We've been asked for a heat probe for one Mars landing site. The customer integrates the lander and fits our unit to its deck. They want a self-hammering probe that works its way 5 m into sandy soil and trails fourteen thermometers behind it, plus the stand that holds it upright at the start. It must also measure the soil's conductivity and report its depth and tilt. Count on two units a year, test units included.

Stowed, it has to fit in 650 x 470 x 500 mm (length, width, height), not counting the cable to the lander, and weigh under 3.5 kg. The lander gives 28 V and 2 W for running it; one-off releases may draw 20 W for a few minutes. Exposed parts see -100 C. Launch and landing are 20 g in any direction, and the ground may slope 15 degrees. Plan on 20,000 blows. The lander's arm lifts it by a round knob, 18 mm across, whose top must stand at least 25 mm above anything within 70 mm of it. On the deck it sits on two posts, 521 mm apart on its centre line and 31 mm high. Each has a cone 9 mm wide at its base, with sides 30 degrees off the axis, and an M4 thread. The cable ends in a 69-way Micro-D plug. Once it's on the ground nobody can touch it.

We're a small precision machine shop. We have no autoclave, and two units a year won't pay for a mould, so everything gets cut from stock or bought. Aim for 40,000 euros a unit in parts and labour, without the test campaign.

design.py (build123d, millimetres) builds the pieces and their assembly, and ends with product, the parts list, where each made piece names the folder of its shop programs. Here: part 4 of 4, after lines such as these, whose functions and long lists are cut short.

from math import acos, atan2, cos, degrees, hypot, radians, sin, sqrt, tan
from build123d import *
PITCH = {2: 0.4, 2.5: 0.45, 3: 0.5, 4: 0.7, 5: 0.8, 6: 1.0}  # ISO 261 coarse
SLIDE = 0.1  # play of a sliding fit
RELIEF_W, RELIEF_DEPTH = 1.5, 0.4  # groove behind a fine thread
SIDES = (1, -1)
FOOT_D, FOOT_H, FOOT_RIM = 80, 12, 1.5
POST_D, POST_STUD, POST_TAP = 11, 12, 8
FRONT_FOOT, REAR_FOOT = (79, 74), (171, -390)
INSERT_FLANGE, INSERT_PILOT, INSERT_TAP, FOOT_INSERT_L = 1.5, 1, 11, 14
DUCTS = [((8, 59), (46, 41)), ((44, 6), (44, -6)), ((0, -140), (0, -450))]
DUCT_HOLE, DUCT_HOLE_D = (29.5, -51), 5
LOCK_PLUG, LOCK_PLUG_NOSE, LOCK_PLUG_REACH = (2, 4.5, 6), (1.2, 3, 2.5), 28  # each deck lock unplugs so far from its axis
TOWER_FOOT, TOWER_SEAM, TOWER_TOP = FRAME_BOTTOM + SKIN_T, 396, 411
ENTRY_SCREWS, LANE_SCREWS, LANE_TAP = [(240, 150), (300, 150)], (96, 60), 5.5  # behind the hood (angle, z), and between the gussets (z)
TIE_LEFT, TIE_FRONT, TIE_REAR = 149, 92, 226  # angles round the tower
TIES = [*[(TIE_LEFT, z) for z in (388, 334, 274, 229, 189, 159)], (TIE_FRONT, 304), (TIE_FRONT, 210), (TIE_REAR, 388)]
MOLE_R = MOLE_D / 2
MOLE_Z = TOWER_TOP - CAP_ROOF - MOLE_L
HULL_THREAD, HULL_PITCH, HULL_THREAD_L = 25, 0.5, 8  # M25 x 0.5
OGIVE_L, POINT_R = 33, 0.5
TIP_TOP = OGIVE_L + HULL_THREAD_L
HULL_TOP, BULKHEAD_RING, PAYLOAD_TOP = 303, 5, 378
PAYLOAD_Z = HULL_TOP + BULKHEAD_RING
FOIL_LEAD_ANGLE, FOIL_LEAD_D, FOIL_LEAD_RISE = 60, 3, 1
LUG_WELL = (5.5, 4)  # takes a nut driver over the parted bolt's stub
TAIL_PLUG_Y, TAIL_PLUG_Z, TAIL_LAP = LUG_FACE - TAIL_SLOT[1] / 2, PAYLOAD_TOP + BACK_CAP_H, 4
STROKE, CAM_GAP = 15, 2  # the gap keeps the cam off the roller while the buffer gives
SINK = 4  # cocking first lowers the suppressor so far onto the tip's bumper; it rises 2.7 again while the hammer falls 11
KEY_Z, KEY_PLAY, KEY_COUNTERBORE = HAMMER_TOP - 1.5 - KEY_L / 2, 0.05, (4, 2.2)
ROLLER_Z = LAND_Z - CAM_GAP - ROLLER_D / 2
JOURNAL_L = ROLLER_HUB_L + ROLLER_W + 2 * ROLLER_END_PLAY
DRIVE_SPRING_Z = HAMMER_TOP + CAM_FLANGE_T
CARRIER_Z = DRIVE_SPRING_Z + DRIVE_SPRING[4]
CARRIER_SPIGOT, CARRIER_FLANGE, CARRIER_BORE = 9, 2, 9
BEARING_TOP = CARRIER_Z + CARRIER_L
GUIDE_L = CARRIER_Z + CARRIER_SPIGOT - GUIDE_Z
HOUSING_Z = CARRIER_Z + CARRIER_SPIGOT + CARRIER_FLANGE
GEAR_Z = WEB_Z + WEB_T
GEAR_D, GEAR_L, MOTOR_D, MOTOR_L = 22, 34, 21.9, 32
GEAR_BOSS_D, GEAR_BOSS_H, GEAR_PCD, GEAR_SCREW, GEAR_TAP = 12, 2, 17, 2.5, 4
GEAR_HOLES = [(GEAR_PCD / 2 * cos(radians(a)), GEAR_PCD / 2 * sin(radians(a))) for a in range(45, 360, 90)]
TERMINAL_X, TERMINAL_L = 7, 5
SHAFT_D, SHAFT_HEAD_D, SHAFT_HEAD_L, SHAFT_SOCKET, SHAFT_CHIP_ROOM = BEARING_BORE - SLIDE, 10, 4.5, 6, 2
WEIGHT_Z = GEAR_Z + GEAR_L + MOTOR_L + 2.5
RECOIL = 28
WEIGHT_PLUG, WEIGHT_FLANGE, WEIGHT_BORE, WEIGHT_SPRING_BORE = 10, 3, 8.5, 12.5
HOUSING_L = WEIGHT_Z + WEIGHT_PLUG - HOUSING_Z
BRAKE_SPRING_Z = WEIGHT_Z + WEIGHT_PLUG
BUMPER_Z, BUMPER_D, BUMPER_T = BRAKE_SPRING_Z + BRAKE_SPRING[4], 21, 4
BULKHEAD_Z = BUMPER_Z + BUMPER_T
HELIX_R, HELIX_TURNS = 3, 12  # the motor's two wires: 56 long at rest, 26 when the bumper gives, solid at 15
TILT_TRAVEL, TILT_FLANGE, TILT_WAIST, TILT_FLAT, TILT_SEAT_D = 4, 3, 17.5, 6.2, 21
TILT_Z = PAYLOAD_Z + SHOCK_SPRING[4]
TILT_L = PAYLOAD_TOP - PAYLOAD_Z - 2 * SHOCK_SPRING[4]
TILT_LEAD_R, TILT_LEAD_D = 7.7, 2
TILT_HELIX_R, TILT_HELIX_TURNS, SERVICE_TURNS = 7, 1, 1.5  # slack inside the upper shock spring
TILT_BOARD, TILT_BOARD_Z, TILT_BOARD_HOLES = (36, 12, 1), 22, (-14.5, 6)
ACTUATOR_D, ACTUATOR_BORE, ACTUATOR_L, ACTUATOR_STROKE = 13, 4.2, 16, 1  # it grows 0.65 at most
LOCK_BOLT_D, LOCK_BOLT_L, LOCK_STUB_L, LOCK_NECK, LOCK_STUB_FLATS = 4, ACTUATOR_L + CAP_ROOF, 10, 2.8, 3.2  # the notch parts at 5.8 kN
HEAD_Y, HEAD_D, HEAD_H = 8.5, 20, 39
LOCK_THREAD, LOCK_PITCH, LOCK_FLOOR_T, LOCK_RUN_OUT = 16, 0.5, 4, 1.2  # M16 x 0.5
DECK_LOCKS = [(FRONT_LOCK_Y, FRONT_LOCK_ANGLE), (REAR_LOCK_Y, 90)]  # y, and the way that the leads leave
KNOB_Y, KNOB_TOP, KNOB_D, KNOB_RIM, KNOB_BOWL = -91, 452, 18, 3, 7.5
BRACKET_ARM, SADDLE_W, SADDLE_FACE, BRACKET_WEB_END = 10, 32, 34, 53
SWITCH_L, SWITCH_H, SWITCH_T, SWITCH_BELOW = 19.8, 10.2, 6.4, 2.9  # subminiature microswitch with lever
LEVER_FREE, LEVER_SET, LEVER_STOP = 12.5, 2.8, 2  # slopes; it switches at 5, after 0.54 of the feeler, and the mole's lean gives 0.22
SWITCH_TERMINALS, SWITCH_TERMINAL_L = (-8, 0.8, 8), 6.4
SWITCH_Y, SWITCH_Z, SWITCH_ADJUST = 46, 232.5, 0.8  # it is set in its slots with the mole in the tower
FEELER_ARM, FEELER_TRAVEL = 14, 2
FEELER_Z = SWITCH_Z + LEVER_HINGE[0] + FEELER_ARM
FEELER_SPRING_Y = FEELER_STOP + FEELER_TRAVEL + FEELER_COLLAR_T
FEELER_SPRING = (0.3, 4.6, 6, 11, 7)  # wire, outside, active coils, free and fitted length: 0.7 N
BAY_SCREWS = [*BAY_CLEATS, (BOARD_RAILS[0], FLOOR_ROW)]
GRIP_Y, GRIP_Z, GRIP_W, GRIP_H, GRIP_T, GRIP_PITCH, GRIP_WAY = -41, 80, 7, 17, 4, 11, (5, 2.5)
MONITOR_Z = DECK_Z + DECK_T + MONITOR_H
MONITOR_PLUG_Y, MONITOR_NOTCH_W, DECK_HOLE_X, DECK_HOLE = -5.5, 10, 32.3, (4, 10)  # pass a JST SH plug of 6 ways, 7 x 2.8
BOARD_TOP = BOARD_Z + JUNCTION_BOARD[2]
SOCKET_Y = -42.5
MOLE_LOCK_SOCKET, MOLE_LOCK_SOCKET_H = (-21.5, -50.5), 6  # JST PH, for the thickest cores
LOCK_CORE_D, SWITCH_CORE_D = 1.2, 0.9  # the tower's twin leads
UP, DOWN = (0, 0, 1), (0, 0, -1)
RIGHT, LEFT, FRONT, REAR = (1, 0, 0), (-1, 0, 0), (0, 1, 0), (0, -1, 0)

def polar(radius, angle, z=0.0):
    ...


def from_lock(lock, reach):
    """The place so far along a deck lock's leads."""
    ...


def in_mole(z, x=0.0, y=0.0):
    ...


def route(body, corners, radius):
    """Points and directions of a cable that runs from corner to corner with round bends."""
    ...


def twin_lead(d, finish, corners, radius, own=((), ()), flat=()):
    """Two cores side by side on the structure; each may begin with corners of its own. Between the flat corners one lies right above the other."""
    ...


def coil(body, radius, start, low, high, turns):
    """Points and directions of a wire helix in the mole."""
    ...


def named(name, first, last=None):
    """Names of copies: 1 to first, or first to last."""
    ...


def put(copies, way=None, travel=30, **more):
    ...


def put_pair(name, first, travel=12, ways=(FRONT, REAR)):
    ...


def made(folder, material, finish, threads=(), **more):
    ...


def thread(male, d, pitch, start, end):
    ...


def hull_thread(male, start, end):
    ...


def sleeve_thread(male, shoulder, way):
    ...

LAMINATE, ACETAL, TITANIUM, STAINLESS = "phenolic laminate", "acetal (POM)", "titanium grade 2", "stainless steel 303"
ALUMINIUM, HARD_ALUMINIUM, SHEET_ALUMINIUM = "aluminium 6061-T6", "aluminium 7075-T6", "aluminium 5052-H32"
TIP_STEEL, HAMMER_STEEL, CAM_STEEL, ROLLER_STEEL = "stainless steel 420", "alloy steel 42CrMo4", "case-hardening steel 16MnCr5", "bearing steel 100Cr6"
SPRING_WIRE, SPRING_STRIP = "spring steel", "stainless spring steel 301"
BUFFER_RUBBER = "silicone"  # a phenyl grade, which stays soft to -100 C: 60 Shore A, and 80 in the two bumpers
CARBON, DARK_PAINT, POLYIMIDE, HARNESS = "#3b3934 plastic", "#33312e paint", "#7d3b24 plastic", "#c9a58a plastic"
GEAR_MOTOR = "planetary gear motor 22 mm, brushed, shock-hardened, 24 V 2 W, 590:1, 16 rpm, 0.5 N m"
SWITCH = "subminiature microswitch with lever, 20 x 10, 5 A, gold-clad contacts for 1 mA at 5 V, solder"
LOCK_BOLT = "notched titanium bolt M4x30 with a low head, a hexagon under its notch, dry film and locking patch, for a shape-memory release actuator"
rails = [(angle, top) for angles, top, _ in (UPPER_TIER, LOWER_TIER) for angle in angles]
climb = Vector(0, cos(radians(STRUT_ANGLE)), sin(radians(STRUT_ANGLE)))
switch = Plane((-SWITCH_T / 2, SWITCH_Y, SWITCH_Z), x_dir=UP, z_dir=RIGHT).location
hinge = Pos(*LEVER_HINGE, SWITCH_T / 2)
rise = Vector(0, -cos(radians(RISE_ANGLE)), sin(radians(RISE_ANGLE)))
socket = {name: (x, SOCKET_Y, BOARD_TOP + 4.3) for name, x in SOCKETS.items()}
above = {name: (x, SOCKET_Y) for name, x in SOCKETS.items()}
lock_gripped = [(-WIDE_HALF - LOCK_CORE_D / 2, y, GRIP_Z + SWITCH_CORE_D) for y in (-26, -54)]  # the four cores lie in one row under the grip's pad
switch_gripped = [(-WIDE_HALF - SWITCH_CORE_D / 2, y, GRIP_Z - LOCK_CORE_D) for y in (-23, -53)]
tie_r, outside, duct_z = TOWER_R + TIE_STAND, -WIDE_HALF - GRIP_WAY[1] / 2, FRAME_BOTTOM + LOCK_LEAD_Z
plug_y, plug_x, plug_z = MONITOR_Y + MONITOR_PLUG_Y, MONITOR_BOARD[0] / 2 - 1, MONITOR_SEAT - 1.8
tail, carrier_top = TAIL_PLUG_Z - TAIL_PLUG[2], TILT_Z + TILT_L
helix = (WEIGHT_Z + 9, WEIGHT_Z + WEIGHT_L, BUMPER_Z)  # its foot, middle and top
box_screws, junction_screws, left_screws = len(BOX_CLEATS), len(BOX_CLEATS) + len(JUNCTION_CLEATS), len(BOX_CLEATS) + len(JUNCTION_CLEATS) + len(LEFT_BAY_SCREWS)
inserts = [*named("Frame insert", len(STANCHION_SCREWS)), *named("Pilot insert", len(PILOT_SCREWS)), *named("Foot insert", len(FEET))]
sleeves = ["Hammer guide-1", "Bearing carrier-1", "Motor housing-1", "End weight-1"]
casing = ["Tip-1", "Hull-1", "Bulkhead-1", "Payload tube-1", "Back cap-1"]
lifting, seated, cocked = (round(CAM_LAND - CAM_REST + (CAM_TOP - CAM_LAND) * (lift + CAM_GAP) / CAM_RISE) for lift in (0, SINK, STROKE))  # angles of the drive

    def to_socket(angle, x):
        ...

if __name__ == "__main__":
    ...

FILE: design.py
    mole_bodies = {
        "mole": [*casing, *named("Heater foil", 2), *named("Guide rod", 3), "Tilt pin-1", "Lock bolt stub-1", "Brake spring-1",
                 *named("Shock spring", 2), "Arbor liner-1", "Wire sleeve-1", "Bumper-1", "Tip bumper-1", "Tether socket-1", "Tether plug-1", "Tail clamp-1", "Tail pad-1", *named("Tail screw", 2)],
        "suppressor": [*sleeves, "Gearbox-1", "Motor-1", *named("Gearbox screw", 4), "Bearing outer ring-1", "Drive spring-1", "Buffer-1"],
        "drive shaft": ["Drive shaft-1", "Gearbox shaft-1", "Bearing inner ring-1", "Roller pin-1"],
        "roller": ["Roller-1"],
        "hammer": ["Hammer-1", "Cam-1", *named("Hammer key", 2), *named("Key screw", 2)],
        "tiltmeter": ["Tilt carrier-1", *named("Tilt board", 2), *named("Tilt board screw", 4)],
    }

    product = {
        "name": "HP3 self-hammering heat probe",
        "yearly": 2,
        "pieces": {
            "Frame": made("frame", LAMINATE, CARBON),
            "Frame insert": made("frame_insert", HARD_ALUMINIUM, "aluminium"),
            "Pilot insert": made("pilot_insert", HARD_ALUMINIUM, "aluminium"),
            "Foot insert": made("foot_insert", HARD_ALUMINIUM, "aluminium", [thread(False, 5, PITCH[5], (0, 0, 0), (0, 0, FOOT_INSERT_L))]),
            "Frame skin": made("frame_skin", LAMINATE, CARBON),
            "Foot": made("foot", LAMINATE, "#55524a plastic"),
            "Foot post": made("foot_post", ALUMINIUM, DARK_PAINT, [thread(True, 5, PITCH[5], (0, 0, TOWER_FOOT - FOOT_H + RELIEF_W), (0, 0, TOWER_FOOT - FOOT_H + POST_STUD))]),
            "Tower": made("tower", LAMINATE, CARBON),
            "Entry guide": made("entry_guide", ALUMINIUM, "aluminium"),
            "Ribbon guide": made("ribbon_guide", ALUMINIUM, "aluminium"),
            "Tether funnel": made("tether_funnel", "PA12", "black plastic"),
            "Fairlead": made("fairlead", ALUMINIUM, "aluminium"),
            "Gusset": made("gusset", LAMINATE, CARBON),
            "Strut collar": made("strut_collar", ALUMINIUM, DARK_PAINT),
            "Tie mount": made("tie_mount", "PA12", "black plastic"),
            "Tower cap": made("tower_cap", ALUMINIUM, DARK_PAINT),
            "Upper spring rail": made("upper_spring_rail", ALUMINIUM, "aluminium"),
            "Lower spring rail": made("lower_spring_rail", ALUMINIUM, "aluminium"),
            "Friction spring": made("friction_spring", SPRING_STRIP, "stainless steel", flexible=True),
            "Friction shoe": made("friction_shoe", ACETAL, "white plastic"),
            "Lock head": made("lock_head", ALUMINIUM, "aluminium"),
            "Lock housing": made("lock_housing", ALUMINIUM, DARK_PAINT, [thread(False, LOCK_THREAD, LOCK_PITCH, (0, 0, 0), (0, 0, LOCK_FLOOR_T - LOCK_RUN_OUT))]),
            "Lock floor": made("lock_floor", STAINLESS, "stainless steel", [thread(True, LOCK_THREAD, LOCK_PITCH, (0, 0, 0), (0, 0, LOCK_FLOOR_T - LOCK_RUN_OUT))]),
            "Front hold-down": made("front_hold_down", ALUMINIUM, "#1d1c1b paint"),
            "Rear hold-down": made("rear_hold_down", ALUMINIUM, DARK_PAINT),
            "Strut tube": made("strut_tube", LAMINATE, CARBON),
            "Strut eye": made("strut_eye", ALUMINIUM, DARK_PAINT),
            "Strut heel": made("strut_heel", ALUMINIUM, DARK_PAINT),
            "Lifting fork": made("lifting_fork", ALUMINIUM, "aluminium"),
            "Lifting arm": made("lifting_arm", ALUMINIUM, "aluminium"),
            "Lifting disc": made("lifting_disc", ALUMINIUM, "#a9a59b paint"),
            "Lifting knob": made("lifting_knob", HARD_ALUMINIUM, "#a9a59b paint"),
            "Forward bracket": made("forward_bracket", ALUMINIUM, DARK_PAINT),
            "Backing plate": made("backing_plate", ALUMINIUM, "aluminium"),
            "Feeler": made("feeler", ACETAL, "white plastic"),
            **{name: made(name.lower().replace(" ", "_"), LAMINATE, CARBON) for name in (
                "Box wall", "Box cover", "Junction wall", "Junction cover", "Right bay cover", "Left bay cover", "Step wall", "Bay front", "Bay partition",
                "Upper end wall", "Lower end wall", "Divider", "Lid", "Deck")},
            **{name: made(name.lower().replace(" ", "_"), ALUMINIUM, DARK_PAINT) for name in ("Stanchion", "Rear stanchion", "Cable grip", "Hood", "Monitor half")},
            **{name: made(name.lower().replace(" ", "_"), ALUMINIUM, "aluminium") for name in ("Short cleat", "Long cleat", "Board rail", "Tether clamp")},
            "Tilt carrier": made("tilt_carrier", ACETAL, "white plastic"),
            **{name: made(name.lower().replace(" ", "_"), "FR4", "green") for name in ("Emitter board", "Detector board", "Junction board", "Tilt board")},
            "Exit guide": made("exit_guide", SHEET_ALUMINIUM, "#6b685f paint"),
            "Guide bar": made("guide_bar", ALUMINIUM, "#6b685f paint"),
            "Tip": made("tip", TIP_STEEL, "stainless steel", [hull_thread(True, OGIVE_L + RELIEF_W, TIP_TOP)]),
            "Hull": made("hull", TITANIUM, "titanium", [hull_thread(False, 0, HULL_THREAD_L), hull_thread(False, HULL_TOP - OGIVE_L - HULL_THREAD_L, HULL_TOP - OGIVE_L)]),
            "Bulkhead": made("bulkhead", HARD_ALUMINIUM, "aluminium", [hull_thread(True, BULKHEAD_Z - HULL_TOP, -RELIEF_W),
                hull_thread(True, BULKHEAD_RING + RELIEF_W, BULKHEAD_RING + HULL_THREAD_L)]),
            "Payload tube": made("payload_tube", TITANIUM, "titanium", [hull_thread(False, 0, HULL_THREAD_L), hull_thread(False, PAYLOAD_TOP - PAYLOAD_Z - HULL_THREAD_L, PAYLOAD_TOP - PAYLOAD_Z)]),
            "Back cap": made("back_cap", TITANIUM, "titanium", [hull_thread(True, -HULL_THREAD_L, -RELIEF_W)]),
            "Tail clamp": made("tail_clamp", HARD_ALUMINIUM, "aluminium"),
            **{name: made(name.lower().replace(" ", "_"), SPRING_WIRE, "steel") for name in ("Drive spring", "Brake spring", "Shock spring", "Feeler spring")},
            "Hammer guide": made("hammer_guide", TIP_STEEL, "nickel", [sleeve_thread(False, GUIDE_L, -1)]),
            "Bearing carrier": made("bearing_carrier", STAINLESS, "stainless steel", [sleeve_thread(True, CARRIER_SPIGOT, -1), sleeve_thread(True, CARRIER_SPIGOT + CARRIER_FLANGE, 1)]),
            "Motor housing": made("motor_housing", STAINLESS, "stainless steel", [sleeve_thread(False, 0, 1), sleeve_thread(False, HOUSING_L, -1)]),
            "End weight": made("end_weight", STAINLESS, "stainless steel", [sleeve_thread(True, WEIGHT_PLUG, -1)]),
            "Drive shaft": made("drive_shaft", HAMMER_STEEL, "steel"),
            **{name: made(name.lower().replace(" ", "_"), BUFFER_RUBBER, "red rubber") for name in ("Buffer", "Bumper", "Tip bumper", "Clamp pad", "Tail pad", "Grip pad")},
            "Hammer key": made("hammer_key", TIP_STEEL, "stainless steel"),
            "Hammer": made("hammer", HAMMER_STEEL, "blackened steel"),
            "Cam": made("cam", CAM_STEEL, "blackened steel"),
            "Roller": made("roller", ROLLER_STEEL, "blackened steel"),
            "Roller pin": made("roller_pin", ROLLER_STEEL, "blackened steel"),
            "Gearbox": {"bought": GEAR_MOTOR, "material": "stainless steel", "finish": "steel", "grams": 82,
                "threads": [thread(False, GEAR_SCREW, PITCH[GEAR_SCREW], (x, y, 0), (x, y, GEAR_TAP)) for x, y in GEAR_HOLES]},
            "Motor": {"bought": GEAR_MOTOR, "material": "steel", "finish": "blackened steel", "grams": 66},
            "Gearbox shaft": {"bought": GEAR_MOTOR, "material": "steel C45", "finish": "steel", "grams": 2},
            "Bearing outer ring": {"bought": "BEARING 688"},
            "Bearing inner ring": {"bought": "BEARING 688"},
            "Guide rod": {"bought": "hardened dowel pin 3 m6 x 50, steel, 60 HRC, DIN 6325", "material": "bearing steel 100Cr6", "finish": "steel", "grams": 2.8},
            "Heater foil": {"bought": "polyimide foil heater 28 V 1 W with sense leads and cover film, 251 x 41", "material": "polyimide", "finish": "#c58a2e plastic", "grams": 4, "flexible": True},
            "Science tether": {"bought": "flat flex cable 36 x 0.25 x 5300, 46 ways, copper in polyimide, with 14 four-wire Pt100 sensors and code marks", "material": "copper in polyimide",
                "finish": "#b8581f plastic", "grams": 105, "flexible": True},
            "Engineering tether": {"bought": "flat flex cable 36 x 0.25, 59 ways, copper in polyimide", "material": "copper in polyimide", "finish": POLYIMIDE, "grams": 35, "flexible": True},
            "Lander plug": {"bought": "Micro-D plug, 69 ways, inlet for the lander's 28 V supply and data", "material": "aluminium", "finish": "nickel", "grams": 10},
            "Tether plug": {"bought": "Nano-D plug, 21 ways, 1 A", "material": "aluminium", "finish": "nickel", "grams": 0.5},
            "Tether socket": {"bought": "Nano-D socket, 21 ways, 1 A", "material": "aluminium", "finish": "nickel", "grams": 0.45},
            "Lock plug": {"bought": "nano strip plug, 2 ways, 1 A", "material": "pps", "finish": "black plastic", "grams": 0.1},
            "Lock socket": {"bought": "nano strip socket, 2 ways, 1 A", "material": "pps", "finish": "black plastic", "grams": 0.08},
            "Lock actuator": {"bought": "shape-memory release actuator 13 x 16 with heater, 28 V 15 W", "material": "nickel-titanium in silicone", "finish": "#b5532a plastic", "grams": 8},
            "Arbor liner": {"bought": "polyimide insulating sleeve 7.4 x 7 x 22", "material": "polyimide", "finish": POLYIMIDE, "grams": 0.14},
            "Wire sleeve": {"bought": "polyimide insulating sleeve 3.9 x 3.5 x 6.5", "material": "polyimide", "finish": POLYIMIDE, "grams": 0.02},
            "Grommet": {"bought": "split silicone grommet sleeve 3.2 x 1.6 x 4.5", "material": "silicone", "finish": "white plastic", "grams": 0.02},
            "Lock bolt": {"bought": LOCK_BOLT, "material": "titanium", "finish": "titanium", "grams": 1.5},
            "Lock bolt stub": {"bought": LOCK_BOLT, "material": "titanium", "finish": "titanium", "grams": 0.5, "threads": [thread(True, LOCK_BOLT_D, PITCH[LOCK_BOLT_D], (0, 0, -LUG_WELL[1]), (0, 0, -LOCK_STUB_L))]},
            "Switch case": {"bought": SWITCH, "material": "pbt", "finish": "black plastic", "grams": 1.3},
            "Switch lever": {"bought": SWITCH, "material": "stainless steel 301", "finish": "stainless steel", "grams": 0.15},
            "Switch terminals": {"bought": SWITCH, "material": "brass", "finish": "silver-plated", "grams": 0.28},

            **{name: {"bought": size, "finish": "stainless steel"} for size, names in {
                "ISO4762 M2x4": ("Spring screw", "Monitor board screw"), "ISO4762 M2x5": ("Tilt board screw", "Key screw"), "ISO4762 M2x8": ("Grip screw",),
                "ISO4762 M2x10": ("Switch screw", "Tail screw"), "ISO4762 M2x12": ("Clamp screw",),
                "ISO4762 M2.5x8": ("Gearbox screw",), "ISO4762 M2.5x6": ("Head screw", "Guide screw"), "ISO4762 M2.5x16": ("Bracket screw",), "ISO4762 M2.5x30": ("Monitor screw",),
                "ISO4762 M3x10": ("Stanchion screw", "Eye screw", "Hold-down screw"), "ISO4762 M3x12": ("Fork screw",), "ISO4762 M3x25": ("Heel screw",),
                "ISO4762 M6x10": ("Lock screw",), "ISO7045 M2x6": ("Cover screw", "Hood screw", "Deck screw", "Fairlead screw"), "ISO7380 M2.5x6": ("Bar screw", "Tether guide screw"),
                "ISO7380 M3x6": ("Rail screw",), "ISO7380 M3x18": ("Arm screw",), "ISO10642 M4x10": ("Foot screw",), "ISO7089 M3": ("Eye washer",), "ISO4032 M2": ("Switch nut", "Grip nut", "Hood nut"),
                "ISO4032 M2.5": ("Guide nut", "Monitor nut"), "ISO4032 M4": ("Knob nut",), "ISO2338 2.5x24": ("Tilt pin",),
                "ISO7045 M2x5": ("Shoe screw",), "ISO7045 M2x8": ("Funnel screw",)}.items() for name in names},
        },
        "bodies": {"structure": ["Frame-1"], **mole_bodies, "feeler": ["Feeler-1"], "lever": ["Switch lever-1"]},
        "joins": [
            *[["Frame-1", copy, "glue"] for copy in ("Frame skin-1", "Tower-1", *named("Gusset", 4), *named("Short cleat", 9)[::3], *named("Long cleat", 7)[::3], *named("Board rail", 2))],
            *[["Frame-1", copy, "glue"] for copy in (*inserts, *named("Lock socket", 2), "Bay front-1", "Bay partition-1", *named("Step wall", 2), "Lower end wall-1")],
            *[["Tower-1", copy, "glue"] for copy in (*named("Gusset", 4), "Strut collar-1", "Tower cap-1", *named("Tie mount", len(TIES)))],
            *[[f"Strut tube-{k}", f"Strut {end}-{k}", "glue"] for k in (1, 2) for end in ("eye", "heel")],
            *[["Box wall-1", copy, "glue"] for copy in (*named("Short cleat", 9), "Stanchion-1", "Stanchion-3", "Rear stanchion-1")],
            *[["Junction wall-1", copy, "glue"] for copy in named("Long cleat", 6)],
            *[["Bay partition-1", copy, "glue"] for copy in (*named("Long cleat", 3), "Long cleat-10", "Long cleat-11", "Board rail-4")],
            *[["Bay front-1", copy, "glue"] for copy in ("Long cleat-8", "Long cleat-9", "Board rail-3")],
            *[[wall, copy, "glue"] for wall in named("Step wall", 2) for copy in named("Long cleat", 4, 6)],
            *[["Divider-1", copy, "glue"] for copy in (*named("Short cleat", 9)[1::3], "Long cleat-2", "Long cleat-5")],
            *[["Lid-1", copy, "glue"] for copy in (*named("Short cleat", 9)[2::3], "Long cleat-3", "Long cleat-6")],
            *[["Upper end wall-1", copy, "glue"] for copy in named("Short cleat", 8, 9)],
            ["Lower end wall-1", "Short cleat-7", "glue"],
            *[["Deck-1", copy, "glue"] for copy in named("Monitor nut", 4)],
            *[[f"Clamp pad-{k}", f"Tether clamp-{k}", "glue"] for k in (1, 2)], ["Tail pad-1", "Tail clamp-1", "glue"], ["Grip pad-1", "Cable grip-1", "glue"],  # neutral-curing silicone adhesive
            *[[f"Lock plug-{k}", f"Lock socket-{k}", "press"] for k in (1, 2)],
            ["Tether socket-1", "Back cap-1", "glue"], ["Tether plug-1", "Tether socket-1", "press"], ["Science tether-1", "Tether plug-1", "solder"],
            ["Science tether-1", "Junction board-1", "solder"],
            ["Engineering tether-1", "Junction board-1", "solder"], ["Engineering tether-1", "Lander plug-1", "solder"],
            *[["Hull-1", copy, "glue"] for copy in named("Heater foil", 2)],
            *[[f"Grommet-{k}", f"Lock housing-{k}", "press"] for k in (1, 2)],
            *[["Bulkhead-1", copy, "glue"] for copy in ("Arbor liner-1", "Wire sleeve-1")],
            *[[a, b, "glue"] for a, b in zip(casing, casing[1:])],  # epoxy locks and seals these threads
            # Every screw, nut and stud but the lock bolts has thread lock; only those that take the blows are listed
            *[[a, b, "glue"] for a, b in zip(sleeves, sleeves[1:])],
            *[["Gearbox-1", copy, "glue"] for copy in named("Gearbox screw", 4)], *[["Cam-1", copy, "glue"] for copy in named("Key screw", 2)], *[["Back cap-1", copy, "glue"] for copy in named("Tail screw", 2)],
            *[["Drive shaft-1", copy, "glue"] for copy in ("Bearing inner ring-1", "Gearbox shaft-1")],
            ["Buffer-1", "Hammer guide-1", "press"], ["Tip bumper-1", "Hull-1", "press"], *[[copy, "Bulkhead-1", "press"] for copy in (*named("Guide rod", 3), "Tilt pin-1", "Bumper-1")],
            ["Bearing outer ring-1", "Bearing carrier-1", "press"], ["Roller pin-1", "Drive shaft-1", "press"],
        ],
        "joints": [
            {"name": "descent", "type": "slide", "on": "structure", "moves": "mole", "at": in_mole(0), "axis": DOWN, "range": [0, 5000], "comes_out": True,
                "holds_by": ["Friction shoe-1", "Heater foil-1"]},
            # The suppressor sinks only while the cam holds the hammer up, but recoils at any angle of the drive
            {"name": "recoil", "type": "slide", "on": "mole", "moves": "suppressor", "at": in_mole(HOUSING_Z), "axis": UP, "range": [-SINK, RECOIL], "after": {"cam drive": 180}},
            {"name": "cam drive", "type": "hinge", "on": "suppressor", "moves": "drive shaft", "at": in_mole(BEARING_TOP), "axis": DOWN},
            {"name": "roller", "type": "hinge", "on": "drive shaft", "moves": "roller", "at": in_mole(ROLLER_Z, SHAFT_D / 2 + JOURNAL_L / 2), "axis": RIGHT},
            # At each drop the hammer also turns back in its windows, and it sinks 1.2 into the buffer
            {"name": "hammer", "type": "slide", "on": "suppressor", "moves": "hammer", "at": in_mole(KEY_Z), "axis": UP, "range": [0, STROKE + SLIDE]},
            {"name": "tiltmeter", "type": "slide", "on": "mole", "moves": "tiltmeter", "at": in_mole(TILT_Z), "axis": UP, "range": [-TILT_TRAVEL, TILT_TRAVEL]},
            {"name": "feeler", "type": "slide", "on": "structure", "moves": "feeler", "at": (0, SADDLE_FACE, FEELER_Z), "axis": REAR, "range": [0, FEELER_TRAVEL]},
            {"name": "switch", "type": "hinge", "on": "structure", "moves": "lever", "at": tuple((switch * hinge).position), "axis": RIGHT, "range": [LEVER_STOP - LEVER_SET, LEVER_FREE - LEVER_SET]},
        ],
        "stops": [
            {"joint": "descent", "at": 0, "between": ["Back cap-1", "Tower cap-1"]},
            {"joint": "recoil", "at": -SINK, "between": ["Hammer guide-1", "Tip bumper-1"]},
            {"joint": "recoil", "at": RECOIL, "between": ["End weight-1", "Bumper-1"]},
            {"joint": "hammer", "at": 0, "between": ["Hammer-1", "Buffer-1"]},
            {"joint": "feeler", "at": FEELER_TRAVEL, "between": ["Feeler-1", "Backing plate-1"]},
            {"joint": "tiltmeter", "at": -TILT_TRAVEL, "between": ["Tilt carrier-1", "Bulkhead-1"]},
            {"joint": "tiltmeter", "at": TILT_TRAVEL, "between": ["Tilt carrier-1", "Back cap-1"]},
        ],
        "followers": [
            {"joint": "hammer", "between": ["Cam-1", "Roller-1"], "toward": -1},
            {"joint": "feeler", "between": ["Feeler-1", "Heater foil-1", "Bulkhead-1", "Payload tube-1", "Back cap-1"], "toward": 1},
            {"joint": "switch", "between": ["Switch lever-1", "Feeler-1"], "toward": 1},
        ],
        "springs": [
            {"copy": "Drive spring-1", "from": ["hammer", in_mole(DRIVE_SPRING_Z)], "to": ["suppressor", in_mole(CARRIER_Z)]},
            {"copy": "Brake spring-1", "from": ["suppressor", in_mole(BRAKE_SPRING_Z)], "to": ["mole", in_mole(BUMPER_Z)]},
            {"copy": "Shock spring-1", "from": ["mole", in_mole(PAYLOAD_Z)], "to": ["tiltmeter", in_mole(TILT_Z)]},
            {"copy": "Shock spring-2", "from": ["tiltmeter", in_mole(TILT_Z + TILT_L)], "to": ["mole", in_mole(PAYLOAD_TOP)]},
            {"copy": "Feeler spring-1", "from": ["feeler", (0, FEELER_SPRING_Y, FEELER_Z)], "to": ["structure", (0, FEELER_SPRING_Y + FEELER_SPRING[4], FEELER_Z)]},
        ],
        "slings": [["Science tether-1", "structure", "mole"]],
        "drives": [{"joint": "cam drive", "by": ["Gearbox-1", "Gearbox shaft-1"], "rated": 0.5, "peak": 1.0, "speed": 96, "brake": False}],
        "tools": [{"on": "Tip-1", "at": in_mole(0), "payload_kg": 0.1}],
        "digs": [copy for copies in mole_bodies.values() for copy in copies],
        # The lander's electronics box feeds and reads everything through the lander plug, the engineering tether and the junction board.
        # It holds the drivers, and stops the motor on time, depth, current or temperature; an unmanned probe has no stop button.
        # Heater rail, 28 V 0.07 A: science tether, two cores to each foil; two more sense its voltage, so it is also a thermometer.
        # Lock rails, 28 V 0.55 A, one at a time: a twin lead to each of the three release actuators.
        # Those of the deck locks are laid in the open frame with their sockets, before its skin is bonded on.
        # Emitter rail, 28 V 0.01 A: the monitor's four emitters.
        # Monitor's heater rail, 28 V 0.06 A: the emitter board's resistors. The lander reads that board's Pt1000, and hammers only above -40 C.
        # Sensor rail, 5 V 0.01 A, regulated in the lander's warm box: fuse F2 and clamp D1, then the monitor's four detectors with their comparator,
        # the contact switch and, through the science tether, the two accelerometers.
        # The 14 platinum sensors of the science tether lie in one current loop, and each has two sense lines of its own, which carry no current.
        # The mole's leads are joined to the socket above the back cap; their spare length then coils up under it.
        "cables": [
            *twin_lead(LOCK_CORE_D, HARNESS, [
                (-17, -34, TOWER_TOP + 10), polar(38, 228, 402), polar(34, 200, 400), polar(33.5, 176, 400),
                polar(tie_r, TIE_LEFT, 400), polar(tie_r, TIE_LEFT, 151), polar(33, 172, 143), polar(34, 200, 134), (outside + 2, -22, 112),
                *lock_gripped, (*MOLE_LOCK_SOCKET, GRIP_Z - 3), (*MOLE_LOCK_SOCKET, BOARD_TOP + MOLE_LOCK_SOCKET_H)], 7.5,
                [[(side * LOCK_CORE_D / 2, y, TOWER_TOP + z) for y in (HEAD_Y - ACTUATOR_D / 2, -5)] for side, z in zip(SIDES, (13, 3))], lock_gripped),
            *twin_lead(SWITCH_CORE_D, HARNESS, [
                (0, 61, 215), polar(tie_r, TIE_FRONT, 217),
                polar(tie_r, TIE_FRONT, 163), polar(32.5, 118, 151), polar(32.5, 145, 145), polar(33, 172, 139), polar(33, 198, 131), (outside + 3, -19, 110),
                *switch_gripped, (-17, -55, GRIP_Z - 1.25), (*above["switch"], GRIP_Z - 4), socket["switch"]], 3,
                [[(side * SWITCH_CORE_D / 2, y, SWITCH_Z + z) for y in (SWITCH_Y + SWITCH_BELOW + SWITCH_TERMINAL_L, 61)] for side, z in zip(SIDES, SWITCH_TERMINALS)], switch_gripped),
            *[lead for lock in DECK_LOCKS for lead in twin_lead(0.6, "white plastic", [(*from_lock(lock, reach), duct_z) for reach in (ACTUATOR_D / 2, LOCK_PLUG_REACH - LOCK_PLUG[2])], 2)],
            *twin_lead(0.6, "white plastic", [
                (*from_lock(DECK_LOCKS[0], LOCK_PLUG_REACH + LOCK_PLUG[2]), duct_z), (*DUCTS[0][1], duct_z), (DUCTS[1][0][0], 20, duct_z), (DUCTS[1][1][0], -10, duct_z),
                (DUCT_HOLE[0], -22, duct_z), (DUCT_HOLE[0], -45, duct_z), (DUCT_HOLE[0], DUCT_HOLE[1] + 1, duct_z + 5), (DUCT_HOLE[0], DUCT_HOLE[1] + 1, 72), (*above["front lock"], 72),
                socket["front lock"]], 4.4),
            *twin_lead(0.6, "white plastic", [
                (*from_lock(DECK_LOCKS[1], LOCK_PLUG_REACH + LOCK_PLUG[2]), duct_z), (0, -120, duct_z), (DUCT_HOLE[0], DUCT_HOLE[1] - 1, duct_z), (DUCT_HOLE[0], DUCT_HOLE[1] - 1, 70), (*above["rear lock"], 70),
                socket["rear lock"]], 4.4),
            *[{"d": 1.2, "finish": "white plastic", "through": route("structure", [
                (side * plug_x, plug_y, MONITOR_Z - side * plug_z), (side * DECK_HOLE_X, plug_y, MONITOR_Z - side * plug_z), (side * DECK_HOLE_X, plug_y, 125),
                (side * 24, SOCKET_Y - 4, 112), (*above[name], 92), socket[name]], 3.8)} for side, name in zip(SIDES, ("emitter", "detector"))],
            *[{"d": 0.6, "finish": finish, "through": [
                *route("suppressor", [in_mole(GEAR_Z + GEAR_L + MOTOR_L + TERMINAL_L, side * TERMINAL_X), in_mole(WEIGHT_Z + 6, side * TERMINAL_X), in_mole(WEIGHT_Z + 6, side * 4)], 2)[:-1],
                *coil("suppressor", HELIX_R, 180 - side * 90, *helix[:2], HELIX_TURNS / 2), *coil("mole", HELIX_R, 180 - side * 90, *helix[1:], HELIX_TURNS / 2)[1:],
                *route("mole", [in_mole(z, -side * 0.9) for z in (BULKHEAD_Z, carrier_top + TILT_TRAVEL - 1)], 2), *to_socket(180 + side * 90, side * 1)]}
              for side, finish in zip(SIDES, ("red plastic", "black plastic"))],
            *[{"d": 0.8, "finish": "white plastic", "through": [*route("mole", [
                polar(MOLE_R - 0.4, angle, MOLE_Z + HULL_TOP + 0.4), polar(10, angle, MOLE_Z + HULL_TOP + FOIL_LEAD_RISE), polar(1, angle, MOLE_Z + HULL_TOP + FOIL_LEAD_RISE),
                polar(1, angle, MOLE_Z + carrier_top + TILT_TRAVEL - 1)], 2.5), *to_socket(angle + 120, side * 2.5)]} for side, angle in zip(SIDES, (FOIL_LEAD_ANGLE, FOIL_LEAD_ANGLE + 180))],
            *[{"d": 1, "finish": "white plastic", "through": [
                *route("tiltmeter", [polar(TILT_FLAT + 2.2, angle, MOLE_Z + TILT_Z + TILT_BOARD_Z + TILT_BOARD[0] / 2 - 1),
                    polar(TILT_LEAD_R, angle, MOLE_Z + carrier_top - TILT_FLANGE), polar(TILT_LEAD_R, angle, MOLE_Z + carrier_top)], 4),
                *coil("tiltmeter", TILT_HELIX_R, angle + 45, carrier_top + 3.5, carrier_top + 7, TILT_HELIX_TURNS / 2),
                *coil("mole", TILT_HELIX_R, angle + 45 + 180 * TILT_HELIX_TURNS, carrier_top + 7, tail - 3.5, TILT_HELIX_TURNS / 2)[1:],
                ["mole", in_mole(tail, x, TAIL_PLUG_Y), UP]]} for angle, x in ((0, 5), (90, -5))],
        ],
        "order": [
            {"group": "gear motor", "steps": [put(["Gearbox-1", "Motor-1", "Gearbox shaft-1"])]},
            {"group": "spindle", "steps": [put("Bearing carrier-1"), put(["Bearing outer ring-1", "Bearing inner ring-1"], UP, 10), put("Drive shaft-1", UP, 90)]},
            {"group": "hammer guide", "steps": [put("Hammer guide-1"), put("Buffer-1", UP, 90)]},
            # The end weight is first screwed home dry, scribed in line with the motor's terminals, and taken off to have its rod holes drilled from that line.
            {"group": "mechanism", "steps": [
                put("Motor housing-1"), put("@gear motor", UP, 95), put(named("Gearbox screw", 4), DOWN, 35), put("@spindle", DOWN, 35),
                put("Drive spring-1", DOWN, 65), put("Cam-1", DOWN, 30), put("Roller-1", RIGHT, 12), put("Roller pin-1", RIGHT, 20), put("Hammer-1", DOWN, 40), put("@hammer guide", DOWN, 115),
                *put_pair("Hammer key", 1), *put_pair("Key screw", 1), put("End weight-1", UP, 15)]},
            {"group": "bulkhead", "steps": [
                put("Bulkhead-1"), put("Wire sleeve-1", DOWN, 30), put("Arbor liner-1", DOWN, 25), put("Bumper-1", DOWN, 25), put(named("Guide rod", 3), DOWN, 15), put("Tilt pin-1", UP, 15)]},
            {"group": "tiltmeter", "steps": [
                put("Tilt carrier-1"), *put_pair("Tilt board", 1, ways=(RIGHT, FRONT)), put(named("Tilt board screw", 2), RIGHT, 12), put(named("Tilt board screw", 3, 4), FRONT, 12)]},
            {"group": "mole", "steps": [
                put("Hull-1"), put("Tip bumper-1", DOWN, 15), put("Tip-1", DOWN, 15), put("@mechanism", UP, 290), put("Brake spring-1", UP, 70), put("@bulkhead", UP, 50),
                *put_pair("Heater foil", 1, 20), put("Shock spring-1", UP, 25), put("@tiltmeter", UP, 25), put("Shock spring-2", UP, 10), put("Payload tube-1", UP, 75),
                put("Back cap-1", UP, 15), put("Tether socket-1", UP, 25)]},
            *[{"group": f"leaf {k + 1}", "steps": [
                put(f"Friction shoe-{k + 1}"), put(f"Friction spring-{k + 1}", polar(1, angle), 10), put(named("Shoe screw", 2 * k + 1, 2 * k + 2), polar(1, angle), 10)]}
              for k, (angle, _) in enumerate(rails)],
            *[{"group": f"rail {k + 1}", "steps": [
                put(f"Upper spring rail-{k + 1}" if k < 3 else f"Lower spring rail-{k - 2}"), put(f"@leaf {k + 1}", polar(-1, angle), 10),
                put(named("Spring screw", 2 * k + 1, 2 * k + 2), polar(-1, angle), 15)]} for k, (angle, _) in enumerate(rails)],
            {"group": "ribbon guides", "steps": [put("Tether funnel-1"), put(named("Ribbon guide", 2), DOWN, 10), put(named("Funnel screw", 2), UP, 15)]},
            {"group": "tower", "steps": [
                put("Tower-1"), *[step for k, (angle, _) in enumerate(rails) for step in (put(f"@rail {k + 1}", DOWN, 115), put(named("Rail screw", 2 * k + 1, 2 * k + 2), polar(1, angle), 12))],
                put("@ribbon guides", UP, 370), put(named("Tether guide screw", 2), RIGHT, 12), put(named("Tether guide screw", 3, 4), LEFT, 12),
                put("Entry guide-1", UP, 255), *put_pair("Tether guide screw", 5, ways=[polar(1, angle) for angle, _ in ENTRY_SCREWS]),
                put(named("Gusset", 2), RIGHT, 10), put(named("Gusset", 3, 4), LEFT, 10), put("Backing plate-1", UP, 180),
                put("Feeler-1", FRONT, 20), put("Feeler spring-1", FRONT, 20),
                put("Forward bracket-1", FRONT, 15), put(named("Bracket screw", 4), FRONT, 25),
                put(["Switch case-1", "Switch lever-1", "Switch terminals-1"], path=[(0, 3, 0), (20, 0, 0)]), put(named("Switch screw", 2), LEFT, 25), put(named("Switch nut", 2), RIGHT, 20),
                put("Strut collar-1", UP, 145), *[put(f"Tie mount-{k + 1}", polar(1, angle), 10) for k, (angle, _) in enumerate(TIES)]]},
            *[{"group": f"foot {k}", "steps": [put(f"Foot-{k}"), put(f"Foot post-{k}", UP, 10), put(f"Foot screw-{k}", DOWN, 20)]} for k in (1, 2, 3, 4)],
            *[{"group": f"strut {k}", "steps": [put(f"Strut tube-{k}"), put(f"Strut eye-{k}", tuple(climb), 20), put(f"Strut heel-{k}", tuple(-climb), 20)]} for k in (1, 2)],
            # The actuator goes in with its leads in the housing's slit and its plug outside; only the floor is turned.
            *[step for k, (_, angle) in enumerate(DECK_LOCKS, 1) for step in (
                {"group": f"actuator {k}", "steps": [put(f"Lock actuator-{k + 1}"), put(f"Lock bolt-{k + 1}", UP, 25)]},
                {"group": f"lock {k}", "steps": [put(f"Lock housing-{k}"), put(f"@actuator {k}", DOWN, 30), put(f"Lock floor-{k}", DOWN, 10), put(f"Grommet-{k}", polar(1, angle), 10)]})],
            {"group": "partition", "steps": [put("Bay partition-1"), put("Fairlead-1", REAR, 10), put(named("Fairlead screw", 2), FRONT, 12)]},
            {"group": "tail clamp", "steps": [put("Tail clamp-1"), put("Tail pad-1", FRONT, 5)]},
            *[{"group": f"monitor half {k}", "steps": [put(f"Monitor half-{k}"), put(board, way, 12), put(named("Monitor board screw", 2 * k - 1, 2 * k), way, 12)]}
              for k, board, way in ((1, "Emitter board-1", DOWN), (2, "Detector board-1", UP))],
            {"group": "deck", "steps": [put("Deck-1"), put([*named("Board rail", 3, 4), *named("Monitor nut", 4)], DOWN, 10), put(named("Deck screw", 4), UP, 10)]},
            *[{"group": f"clamp {k}", "steps": [put(f"Tether clamp-{k}"), put(f"Clamp pad-{k}", DOWN, 5)]} for k in (1, 2)],
            {"group": "grip", "steps": [put("Cable grip-1"), put("Grip pad-1", RIGHT, 5)]},
            {"group": "exit", "steps": [
                put("Upper end wall-1"), put("Exit guide-1", REAR, 10), put(named("Guide screw", 2), REAR, 25), put(named("Guide nut", 2), FRONT, 10), put("Guide bar-1", REAR, 20),
                *put_pair("Bar screw", 1, ways=(RIGHT, LEFT))]},
            # The cleats are screwed to the left covers first, and bonded as these hold them; the right side is closed after the tethers are in.
            {"group": "box side", "steps": [put("Box cover-1"), put(named("Short cleat", 9), RIGHT, 10), put(named("Cover screw", box_screws), LEFT, 15)]},
            {"group": "junction side", "steps": [put("Junction cover-1"), put(named("Long cleat", 6), RIGHT, 10), put(named("Cover screw", box_screws + 1, junction_screws), LEFT, 15)]},
            {"group": "bay side", "steps": [
                put("Left bay cover-1"), put([*named("Long cleat", 7, 11), *named("Board rail", 2)], RIGHT, 10), put(named("Cover screw", junction_screws + 1, left_screws), LEFT, 15)]},
            {"group": "lifting point", "steps": [put("Lifting arm-1"), put("Lifting disc-1", UP, 10), put("Lifting knob-1", UP, 20), put("Knob nut-1", DOWN, 10)]},
            put("Frame-1"), put([*inserts, *named("Lock socket", 2)], DOWN, 25), put("Frame skin-1", DOWN, 10), put("@tower", UP, 25),
            put("Front hold-down-1", UP, 50), put("Rear hold-down-1", UP, 30), put(named("Hold-down screw", 6), UP, 25),
            put("@lock 1", DOWN, 40), put("@lock 2", DOWN, 40), put(named("Lock screw", 2), UP, 15),
            *[put(f"Lock plug-{k + 1}", path=[polar(-LOCK_PLUG_NOSE[2] - 1, angle), (0, 0, -15)]) for k, (_, angle) in enumerate(DECK_LOCKS)],
            *[put(f"@foot {k}", DOWN, 15) for k in (1, 2, 3, 4)],
            put(["Bay front-1", "Step wall-2", "Lower end wall-1"], UP, 10), put("@partition", UP, 10), put("@bay side", LEFT, 80), put("@junction side", LEFT, 80), put("@box side", LEFT, 60),
            put("Divider-1", RIGHT, 60), put("Step wall-1", UP, 125), put("@exit", REAR, 15), put("Junction board-1", RIGHT, 70),
            put("@mole", UP, 400), put("Tether plug-1", UP, 20), put("Engineering tether-1", in_place="threaded"), put("Lander plug-1", tuple(rise), 10), put("Science tether-1", in_place="threaded"),
            put("@tail clamp", path=[(0, -4, 0), (0, 0, 20)]), put(named("Tail screw", 2), REAR, 15),  # the tether's slack loop is held up meanwhile
            *[put(f"@clamp {k}", path=[(0, 0, 1), (70, 0, 0)]) for k in (1, 2)], put(named("Clamp screw", 4), UP, 20),
            put("@deck", RIGHT, 90), put("@monitor half 1", RIGHT, 80), put("@monitor half 2", UP, 10), put(named("Monitor screw", 4), UP, 40),
            put("Tower cap-1", UP, 25), put("Lock actuator-1", UP, 10), put(["Lock bolt-1", "Lock bolt stub-1"], UP, 30), put("Lock head-1", UP, 25), put(named("Head screw", 2), UP, 30),
            # The tower's leads are snapped into the tie mounts, and plugged through the left cover's slot while the bay's right side is open.
            put("@grip", LEFT, 10), put(named("Grip screw", 2), LEFT, 15), put(named("Grip nut", 2), RIGHT, 10),
            put("Box wall-1", RIGHT, 30), put("Junction wall-1", RIGHT, 20), put("Lid-1", UP, 10), put("Right bay cover-1", RIGHT, 20),
            put(named("Cover screw", left_screws + 1, left_screws + len(BAY_SCREWS)), RIGHT, 15),
            put("Hood-1", UP, 40), put(named("Hood screw", 4), UP, 40), put(named("Hood nut", 4), DOWN, 10),
            put([*named("Stanchion", 4), *named("Rear stanchion", 2)], UP, 130), put(named("Stanchion screw", 6), UP, 70),
            put("Lifting fork-1", REAR, 15), put(named("Fork screw", 2), REAR, 25), put("@lifting point", UP, 20), put("Arm screw-1", LEFT, 25),
            put("@strut 1", RIGHT, 20), put("@strut 2", LEFT, 20), *put_pair("Eye washer", 1, 5, (RIGHT, LEFT)), *put_pair("Eye screw", 1, 15, (RIGHT, LEFT)), put(named("Heel screw", 2), UP, 30),
        ],
        "show": [step for blow in (1, 2, 3) for step in (
            {"move": {"cam drive": 360 * (blow - 1) + lifting}, "seconds": 0.2, "steady": True},
            {"move": {"cam drive": 360 * (blow - 1) + seated, "recoil": -SINK}, "seconds": 0.3, "steady": True},
            {"move": {"cam drive": 360 * (blow - 1) + cocked}, "seconds": 0.8, "steady": True},
            {"move": {"cam drive": 360 * blow - 20, "recoil": 0}, "seconds": 0.1, "steady": True},
            {"move": {"cam drive": 360 * blow}, "seconds": 0.1, "steady": True},
            {"move": {"recoil": RECOIL - 6, "descent": 40 * blow - 10, "tiltmeter": 2}, "seconds": 0.25},
            {"move": {"recoil": 0, "descent": 40 * blow, "tiltmeter": 0}, "seconds": 0.3})],
        "spec": {"size": [2 * REAR_FOOT[0] + FOOT_D, None, KNOB_TOP], "grams": 3000, "volts": 28, "watts": 2,
                 "work": [{"drive": "cam drive", "by": "motor", "out": "hammer", "travel": STROKE, "newtons": 99, "rated": 500}],
                 "hot": {**dict.fromkeys(named("Heater foil", 2), 40), **dict.fromkeys(named("Lock actuator", 3), 80)}},
    }
